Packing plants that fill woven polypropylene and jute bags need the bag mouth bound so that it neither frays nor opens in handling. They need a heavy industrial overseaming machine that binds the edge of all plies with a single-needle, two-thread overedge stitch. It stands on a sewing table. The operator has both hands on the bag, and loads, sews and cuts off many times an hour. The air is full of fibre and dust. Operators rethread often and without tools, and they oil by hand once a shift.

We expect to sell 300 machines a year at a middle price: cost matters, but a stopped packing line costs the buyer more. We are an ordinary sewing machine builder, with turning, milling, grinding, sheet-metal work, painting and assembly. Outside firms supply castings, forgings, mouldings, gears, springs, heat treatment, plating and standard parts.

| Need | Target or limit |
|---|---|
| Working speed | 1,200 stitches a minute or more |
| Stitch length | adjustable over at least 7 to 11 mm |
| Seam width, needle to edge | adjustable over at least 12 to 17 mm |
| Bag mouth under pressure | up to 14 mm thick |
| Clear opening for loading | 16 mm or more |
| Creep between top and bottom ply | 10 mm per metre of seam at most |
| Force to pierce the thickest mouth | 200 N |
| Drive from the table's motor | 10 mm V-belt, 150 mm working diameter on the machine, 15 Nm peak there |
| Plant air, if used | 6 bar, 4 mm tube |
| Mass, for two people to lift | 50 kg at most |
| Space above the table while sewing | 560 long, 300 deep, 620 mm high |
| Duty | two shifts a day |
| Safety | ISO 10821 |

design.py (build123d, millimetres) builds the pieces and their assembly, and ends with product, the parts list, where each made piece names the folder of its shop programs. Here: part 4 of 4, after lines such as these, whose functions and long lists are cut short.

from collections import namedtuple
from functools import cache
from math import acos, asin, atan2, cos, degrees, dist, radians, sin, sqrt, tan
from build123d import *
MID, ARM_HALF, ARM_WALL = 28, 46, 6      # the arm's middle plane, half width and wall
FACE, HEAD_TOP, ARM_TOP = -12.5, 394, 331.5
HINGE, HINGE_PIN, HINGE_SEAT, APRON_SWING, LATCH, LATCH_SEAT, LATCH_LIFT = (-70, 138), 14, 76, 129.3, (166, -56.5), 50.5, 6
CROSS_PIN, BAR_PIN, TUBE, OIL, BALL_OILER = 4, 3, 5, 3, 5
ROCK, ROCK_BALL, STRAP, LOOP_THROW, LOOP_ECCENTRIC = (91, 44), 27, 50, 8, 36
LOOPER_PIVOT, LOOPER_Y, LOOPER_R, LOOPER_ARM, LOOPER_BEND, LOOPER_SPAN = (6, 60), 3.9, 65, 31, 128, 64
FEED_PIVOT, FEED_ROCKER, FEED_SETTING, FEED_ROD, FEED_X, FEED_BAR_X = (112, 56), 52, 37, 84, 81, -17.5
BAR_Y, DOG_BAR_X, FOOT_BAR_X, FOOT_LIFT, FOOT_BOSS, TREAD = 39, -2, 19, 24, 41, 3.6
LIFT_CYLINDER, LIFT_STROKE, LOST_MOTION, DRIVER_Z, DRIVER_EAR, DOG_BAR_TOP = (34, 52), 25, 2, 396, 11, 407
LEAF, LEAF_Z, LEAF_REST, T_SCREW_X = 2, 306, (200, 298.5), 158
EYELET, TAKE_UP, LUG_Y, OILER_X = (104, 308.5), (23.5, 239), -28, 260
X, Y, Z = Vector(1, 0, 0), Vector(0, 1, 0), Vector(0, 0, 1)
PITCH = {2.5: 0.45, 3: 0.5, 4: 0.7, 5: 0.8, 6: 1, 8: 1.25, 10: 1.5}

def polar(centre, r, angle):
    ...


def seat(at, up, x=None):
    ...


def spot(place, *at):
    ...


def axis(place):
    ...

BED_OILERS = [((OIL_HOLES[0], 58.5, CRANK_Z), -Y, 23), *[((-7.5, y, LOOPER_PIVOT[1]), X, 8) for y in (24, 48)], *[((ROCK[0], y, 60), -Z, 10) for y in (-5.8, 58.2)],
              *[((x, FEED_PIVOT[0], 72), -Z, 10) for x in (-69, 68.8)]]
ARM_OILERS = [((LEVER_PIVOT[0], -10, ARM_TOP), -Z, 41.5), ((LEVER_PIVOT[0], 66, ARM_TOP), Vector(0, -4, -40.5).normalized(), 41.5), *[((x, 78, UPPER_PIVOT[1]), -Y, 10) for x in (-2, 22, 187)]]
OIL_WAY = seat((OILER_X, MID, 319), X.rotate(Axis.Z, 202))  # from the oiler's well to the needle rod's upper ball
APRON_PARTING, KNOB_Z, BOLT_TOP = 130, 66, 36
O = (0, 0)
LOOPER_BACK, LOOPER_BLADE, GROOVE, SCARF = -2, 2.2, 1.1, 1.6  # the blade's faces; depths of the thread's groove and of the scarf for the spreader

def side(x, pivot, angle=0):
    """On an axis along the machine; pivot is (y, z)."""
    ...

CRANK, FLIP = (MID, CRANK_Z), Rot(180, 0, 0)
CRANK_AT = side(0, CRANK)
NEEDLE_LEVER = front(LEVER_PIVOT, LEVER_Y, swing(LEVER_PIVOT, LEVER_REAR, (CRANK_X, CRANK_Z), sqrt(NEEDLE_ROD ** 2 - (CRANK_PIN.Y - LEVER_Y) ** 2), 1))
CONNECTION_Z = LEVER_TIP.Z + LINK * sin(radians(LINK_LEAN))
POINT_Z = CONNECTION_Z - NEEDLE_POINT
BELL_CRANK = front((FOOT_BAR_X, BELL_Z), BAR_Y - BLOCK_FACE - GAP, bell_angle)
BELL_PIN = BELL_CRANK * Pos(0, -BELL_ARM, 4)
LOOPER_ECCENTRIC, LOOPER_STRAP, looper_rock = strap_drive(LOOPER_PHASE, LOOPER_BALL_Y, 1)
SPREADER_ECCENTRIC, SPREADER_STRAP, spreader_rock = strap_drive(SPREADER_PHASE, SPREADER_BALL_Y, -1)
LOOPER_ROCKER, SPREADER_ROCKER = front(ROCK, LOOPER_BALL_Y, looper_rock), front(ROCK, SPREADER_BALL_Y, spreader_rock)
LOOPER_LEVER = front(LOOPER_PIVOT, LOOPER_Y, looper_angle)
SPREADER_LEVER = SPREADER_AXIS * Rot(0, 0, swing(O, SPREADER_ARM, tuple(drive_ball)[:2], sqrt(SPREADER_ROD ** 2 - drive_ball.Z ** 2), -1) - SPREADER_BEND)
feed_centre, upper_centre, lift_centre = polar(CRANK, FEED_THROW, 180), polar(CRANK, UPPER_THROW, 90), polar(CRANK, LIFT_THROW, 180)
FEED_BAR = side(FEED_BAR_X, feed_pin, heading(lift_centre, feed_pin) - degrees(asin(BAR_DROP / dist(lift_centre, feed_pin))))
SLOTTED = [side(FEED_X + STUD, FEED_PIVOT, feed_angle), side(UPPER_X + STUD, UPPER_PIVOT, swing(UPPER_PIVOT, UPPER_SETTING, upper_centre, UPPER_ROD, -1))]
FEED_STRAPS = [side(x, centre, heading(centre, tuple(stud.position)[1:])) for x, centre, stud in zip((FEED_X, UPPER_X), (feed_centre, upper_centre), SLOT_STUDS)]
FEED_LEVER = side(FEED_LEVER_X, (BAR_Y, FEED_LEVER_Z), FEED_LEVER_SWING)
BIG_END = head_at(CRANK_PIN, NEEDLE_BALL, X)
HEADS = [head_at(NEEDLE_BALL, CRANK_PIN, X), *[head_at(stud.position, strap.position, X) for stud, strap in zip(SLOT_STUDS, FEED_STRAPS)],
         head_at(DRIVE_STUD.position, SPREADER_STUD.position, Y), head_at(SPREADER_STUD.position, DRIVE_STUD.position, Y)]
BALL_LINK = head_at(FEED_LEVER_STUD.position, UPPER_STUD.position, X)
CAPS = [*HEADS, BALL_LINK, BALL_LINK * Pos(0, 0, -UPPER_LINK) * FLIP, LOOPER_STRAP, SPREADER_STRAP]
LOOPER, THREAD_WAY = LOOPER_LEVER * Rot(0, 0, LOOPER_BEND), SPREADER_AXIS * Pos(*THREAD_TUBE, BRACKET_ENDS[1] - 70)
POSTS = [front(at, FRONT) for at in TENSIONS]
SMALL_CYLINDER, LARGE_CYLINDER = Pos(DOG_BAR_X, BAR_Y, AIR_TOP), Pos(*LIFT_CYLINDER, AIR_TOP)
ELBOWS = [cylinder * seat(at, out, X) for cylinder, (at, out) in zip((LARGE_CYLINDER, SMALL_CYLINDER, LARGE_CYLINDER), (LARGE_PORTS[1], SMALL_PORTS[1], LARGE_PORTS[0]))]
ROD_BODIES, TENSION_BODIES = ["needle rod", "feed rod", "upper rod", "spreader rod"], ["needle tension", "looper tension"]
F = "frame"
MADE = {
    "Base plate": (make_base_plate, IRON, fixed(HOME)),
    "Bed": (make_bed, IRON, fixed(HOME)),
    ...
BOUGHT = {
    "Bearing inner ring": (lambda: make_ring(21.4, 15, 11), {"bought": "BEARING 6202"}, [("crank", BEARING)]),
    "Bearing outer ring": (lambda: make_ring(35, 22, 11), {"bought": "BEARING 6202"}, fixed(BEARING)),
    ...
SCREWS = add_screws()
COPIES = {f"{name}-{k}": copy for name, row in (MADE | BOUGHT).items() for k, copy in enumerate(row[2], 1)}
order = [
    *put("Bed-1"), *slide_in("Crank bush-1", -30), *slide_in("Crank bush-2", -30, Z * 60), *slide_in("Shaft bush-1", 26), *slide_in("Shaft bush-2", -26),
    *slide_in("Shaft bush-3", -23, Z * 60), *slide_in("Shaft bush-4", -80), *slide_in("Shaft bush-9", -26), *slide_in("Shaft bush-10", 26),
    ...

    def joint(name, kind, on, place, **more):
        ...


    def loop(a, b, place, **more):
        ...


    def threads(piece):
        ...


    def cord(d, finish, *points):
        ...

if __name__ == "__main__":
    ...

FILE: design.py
    HOSTS = {"Crank bush": ["Bed-1"] * 2, "Shaft bush": ["Bed-1"] * 4 + ["Spreader bracket-1"] * 2 + ["Arm-1"] * 2 + ["Bed-1"] * 2 + ["Arm-1"] * 3, "Bar bush": ["Arm-1"] * 4, "Needle bush": ["Arm-1"] * 2,
             "Link pin": ["Needle lever-1", "Needle lever-1", "Bar connection-1", "Looper rocker-1", "Bar block-1"], "Looper pin": ["Looper lever-1"],
             "Cross pin": ["Spreader rocker-1", "Spreader drive lever-1", "Feed rocker-1", "Slotted lever-1", "Upper drive lever-1", "Slotted lever-2"], "Bell crank pin": ["Bell crank-1"], "Bell crank stud": ["Bar block-2"],
             "Tommy bar": ["T-screw-1"], "Bearing inner ring": ["Crankshaft-1"], "Bar pin": ["Presser foot-1", "Driver-1", "Spring rest-1"], "Dowel": ["Bed-1"] * 4,
             "Ball oiler": ["Bed-1"] * len(BED_OILERS) + ["Arm-1"] * len(ARM_OILERS), "Wick": ["Looper strap-1", "Looper strap-2", "Feed strap-1", "Feed strap-2", "Feed bar-1"],
             **{name: ["Arm-1"] for name in ("Spring rest", "Needle guard", "Shaft plug", "Oil plug", "Cap plug")}}
    TAKE_UP_EYE, DOWN = (-10, -30, CONNECTION_Z), (0, 0, -1)
    product = {
        "name": "Single-needle, two-thread bag overseamer",
        "yearly": 300,
        "pieces": {**{name: {"folder": name.lower().replace(" ", "_").replace("-", "_"), "material": material, "finish": finish, "threads": threads(make())}
                      for name, (make, (material, finish), _) in MADE.items()}, **{name: row[1] for name, row in BOUGHT.items()}},
        "bodies": {body: [name for name, copy in COPIES.items() if copy[0] == body] for body in dict.fromkeys(copy[0] for copy in COPIES.values())},
        # Ball studs, set screws and the screws of moving pieces go in with threadlocker, which has no join of its own
        "joins": [[f"{name}-{k}", host, "press"] for name, hosts in HOSTS.items() for k, host in enumerate(hosts, 1)]
                 + [[lever, "Rock shaft-1", "clamp"] for lever in ("Spreader rocker-1", "Spreader drive lever-1")]
                 + [["Belt guard-2", "Belt guard-1", "glue"], ["Oil tube-1", "Arm-1", "glue"], ["Thread tube-1", "Spreader bracket-1", "glue"]],

        # The T-screw, the studs in the slotted levers, the edge guide, the eyelet and the take-up are set by hand and clamped; they stand as set
        # The leaf spring holds the foot on the throat plate. The two dogs raise it by TREAD at each stitch, and the lift rod's nuts raise it by its driver;
        "joints": [
            joint("crank", "hinge", F, CRANK_AT * FLIP, after={"foot": TREAD}),
            joint("needle lever", "hinge", F, NEEDLE_LEVER), joint("needle rod", "ball", "needle lever", HEADS[0]), joint("needle link", "hinge", "needle lever", COPIES["Link-1"][1]),
            joint("needle bar", "slide", F, Pos(0, 0, CONNECTION_Z)), joint("lift link", "hinge", "needle lever", COPIES["Lift link-1"][1]),
            joint("looper strap", "turn-slide", "crank", LOOPER_STRAP * seat(Z * -STRAP, Y)), joint("looper rocker", "hinge", F, LOOPER_ROCKER), joint("looper link", "hinge", "looper rocker", COPIES["Link-2"][1]), joint("looper", "hinge", F, LOOPER_LEVER),
            joint("spreader strap", "turn-slide", "crank", SPREADER_STRAP * seat(Z * -STRAP, Y)), joint("spreader rocker", "hinge", F, SPREADER_ROCKER), joint("spreader rod", "ball", "spreader rocker", HEADS[3]), joint("spreader", "hinge", F, SPREADER_LEVER),
            joint("feed rod", "hinge", "crank", FEED_STRAPS[0]), joint("feed rocker", "hinge", F, SLOTTED[0]), joint("feed bar", "hinge", "feed rocker", FEED_BAR),
            joint("upper rod", "hinge", "crank", FEED_STRAPS[1]), joint("upper rocker", "hinge", F, SLOTTED[1]), joint("upper link", "ball", "upper rocker", CAPS[6]),
            joint("foot", "slide", F, Pos(FOOT_BAR_X, BAR_Y, 300), range=[0, FOOT_LIFT]), joint("bell crank", "hinge", "foot", BELL_CRANK),
            joint("dog bar", "slide", F, Pos(DOG_BAR_X, BAR_Y, 300)), joint("feed lever", "hinge", "dog bar", FEED_LEVER),
            joint("lift", "slide", F, LARGE_CYLINDER, range=[0, LIFT_STROKE], holds_by="load", after={"foot": LIFT_STROKE - LOST_MOTION}), joint("air spring", "slide", F, SMALL_CYLINDER, range=[-2.5, 27.5]),
            joint("bolt", "slide", "apron", Pos(*LATCH, KNOB_Z), range=[0, LATCH_LIFT]), joint("apron", "hinge", F, Pos(*HINGE, HINGE_SEAT) * FLIP, range=[0, APRON_SWING], after={"bolt": LATCH_LIFT}, holds_by=["Locking bolt-1", "Bed-1"]),
            *[joint(body, "screw", F, post, pitch=PITCH[6], range=[-10 * 360, 13 * 360], comes_out=True, holds_by=[f"Tension spring-{k}", f"Tension nut-{k}"]) for k, (body, post) in enumerate(zip(TENSION_BODIES, POSTS), 1)],
        ],
        "loops": [
            loop("needle rod", "crank", BIG_END, type="ball"), loop("needle link", "needle bar", COPIES["Link pin-3"][1]),
            loop("lift link", "bell crank", BELL_PIN), loop("bell crank", "dog bar", COPIES["Link pin-5"][1], type="slot", along=list(spot(BELL_CRANK, 1, 0, 0) - BELL_CRANK.position)),
            loop("looper strap", "looper rocker", LOOPER_STRAP, type="ball"), loop("spreader strap", "spreader rocker", SPREADER_STRAP, type="ball"),
            loop("looper link", "looper", COPIES["Looper pin-1"][1]), loop("spreader rod", "spreader", HEADS[4], type="ball"),
            loop("feed rod", "feed rocker", HEADS[1], type="ball"), loop("feed bar", "crank", side(FEED_BAR_X, lift_centre), type="slot", along=list(spot(FEED_BAR, 1, 0, 0) - FEED_BAR.position)),
            loop("upper rod", "upper rocker", HEADS[2], type="ball"), loop("upper link", "feed lever", BALL_LINK, type="ball"),
        ],
        "followers": [{"joint": "air spring", "between": ["Rod end-1", "Dog bar-1"], "toward": -1}],
        "stops": [{"joint": "foot", "at": 0, "between": ["Presser foot-1", "Throat plate-1"]}, {"joint": "foot", "at": FOOT_LIFT, "between": ["Presser foot-1", "Bar bush-2"]},
                  {"joint": "bolt", "at": 0, "between": ["Knob-1", "Apron-1"]}, {"joint": "bolt", "at": LATCH_LIFT, "between": ["Knob-1", "Apron-1"]},
                  {"joint": "apron", "at": APRON_SWING, "between": ["Apron-1", "Cloth plate-1"]}],
        "springs": [{"copy": "Leaf spring-1", "from": [F, [LEAF_REST[0], BAR_Y, LEAF_REST[1] + 4]], "to": ["foot", [FOOT_BAR_X, BAR_Y, LEAF_Z]]},
                    {"copy": "Bolt spring-1", "from": ["apron", [*LATCH, KNOB_Z + BOLT_TOP + 21.7]], "to": ["bolt", [*LATCH, KNOB_Z + BOLT_TOP]]},
                    *[{"copy": f"Tension spring-{k}", "from": [body, list(spot(post, 0, 0, 40))], "to": [F, list(spot(post, 0, 0, 16))]} for k, (body, post) in enumerate(zip(TENSION_BODIES, POSTS), 1)]],
        "cables": [
            *[cord(4, "black plastic", (F, spot(elbow, 15, 0, 8.5), X), (F, spot(elbow, 15, 0, 8.5) + (run, 2, -drop), (1, 0.1, -0.35)), (F, middle, way), (F, (x, 90, 339), (0.5, 0, -1)), (F, (x + 25, 105, 200), DOWN), (F, (x + 25, 142, 2), DOWN))
              for elbow, (run, drop), middle, way, x in zip(ELBOWS, ((20, 3), (42, 1), (20, 3)), ((134.5, 60, 476.5), (139, 70, 449), (145.5, 70, 409.5)), ((1, 0.3, -1.1), (1, 0.2, -1), (1, 0.2, -0.8)), (227, 220, 213))],
            cord(0.8, "white", (F, (210, -28, 340), (-1, 0, -1)), (F, (183, -28, 313), (-1, 0, -1)), (F, (160, -27, 299), -X), (F, (EYELET[0] + 7, LUG_Y, 335), (-1, 0, 0.3)), (F, (38, -29, 332), -X),
                 ("needle bar", (-4, -30, CONNECTION_Z), -X), ("needle bar", TAKE_UP_EYE, -X), ("needle bar", (-11.7, -30, CONNECTION_Z - 2), DOWN), (F, (-6, -25, 250), (0.1, 0.1, -1)), (F, (-1, -12, 200), DOWN), ("needle bar", (0, -1.9, POINT_Z + 8), DOWN)),
            cord(0.8, "white", (F, (316, -29, 270), (-1, 0, -1)), (F, (289, -29, 243), (-1, 0, -1)), (F, (256, -27, 256), (-1, 0, -1)), (F, (243, -26, 192), (-0.4, 0, -1)), (F, (215.4, -29.2, 134.4), (-0.6, 0, -0.8)), (F, (193, -31.5, 102.6), (-0.6, 0, -0.8)),
                 (F, (175, -42, 100), (-1, -0.6, 0)), (F, (-26, -79, 109), -X), (F, spot(THREAD_WAY, 0, 0, 70), -axis(THREAD_WAY)), (F, THREAD_WAY.position, -axis(THREAD_WAY)),
                 *[("looper", spot(LOOPER, *polar(O, LOOPER_R - 0.5, a), LOOPER_BLADE - GROOVE / 2), spot(LOOPER, *polar(O, 1, a - 90), 0) - LOOPER.position) for a in (0, -30, 4.5 - LOOPER_SPAN)]),
        ],
        "order": order,
        "show": [*[{"move": {"lift": lift, "foot": max(lift - LOST_MOTION, 0)}, "seconds": seconds} for lift, seconds in ((LOST_MOTION, 0.2), (LIFT_STROKE, 0.6), (LOST_MOTION, 0.6), (0, 0.2))],
                 *[{"move": {"crank": 360 * stitch + end, "foot": foot}, "seconds": (end - start) / 240, "steady": True}
                   for stitch in range(3) for start, end, foot in ((0, 76, TREAD), (76, 120, TREAD), (120, 186, 0), (186, 360, 0))]],
        # 15 Nm is the motor's peak, about 5 Nm its mean; the foot is lifted at 6 bar, and the air spring still holds 3 bar as the lift starts
        "spec": {"size": [None, None, 560], "grams": 40400,
                 "work": [{"drive": "crank", "by": "motor", "out": "needle bar", "travel": 71, "newtons": 200, "rated": 15000},
                          {"drive": "lift", "by": "fluid", "out": "lift", "travel": LIFT_STROKE, "newtons": 60, "rated": 245}],
                 "loads": [{"joint": "crank", "newton_metres": 15}],
                 "flows": [{"of": "oil", "bar": 0, "in": [OILER_X, MID, ARM_TOP - 10], "out": list(spot(OIL_WAY, 0, 0, 41)), "bore": TUBE - 2}]},
        # The table brings its bolts, the wood screws of the belt's guard and covers, the motor, the belt and the air valves
        "stands": False,
        "mounted": ["Base plate-1", "Belt guard-1", "Belt cover-1", "Belt cover-2"],
    }
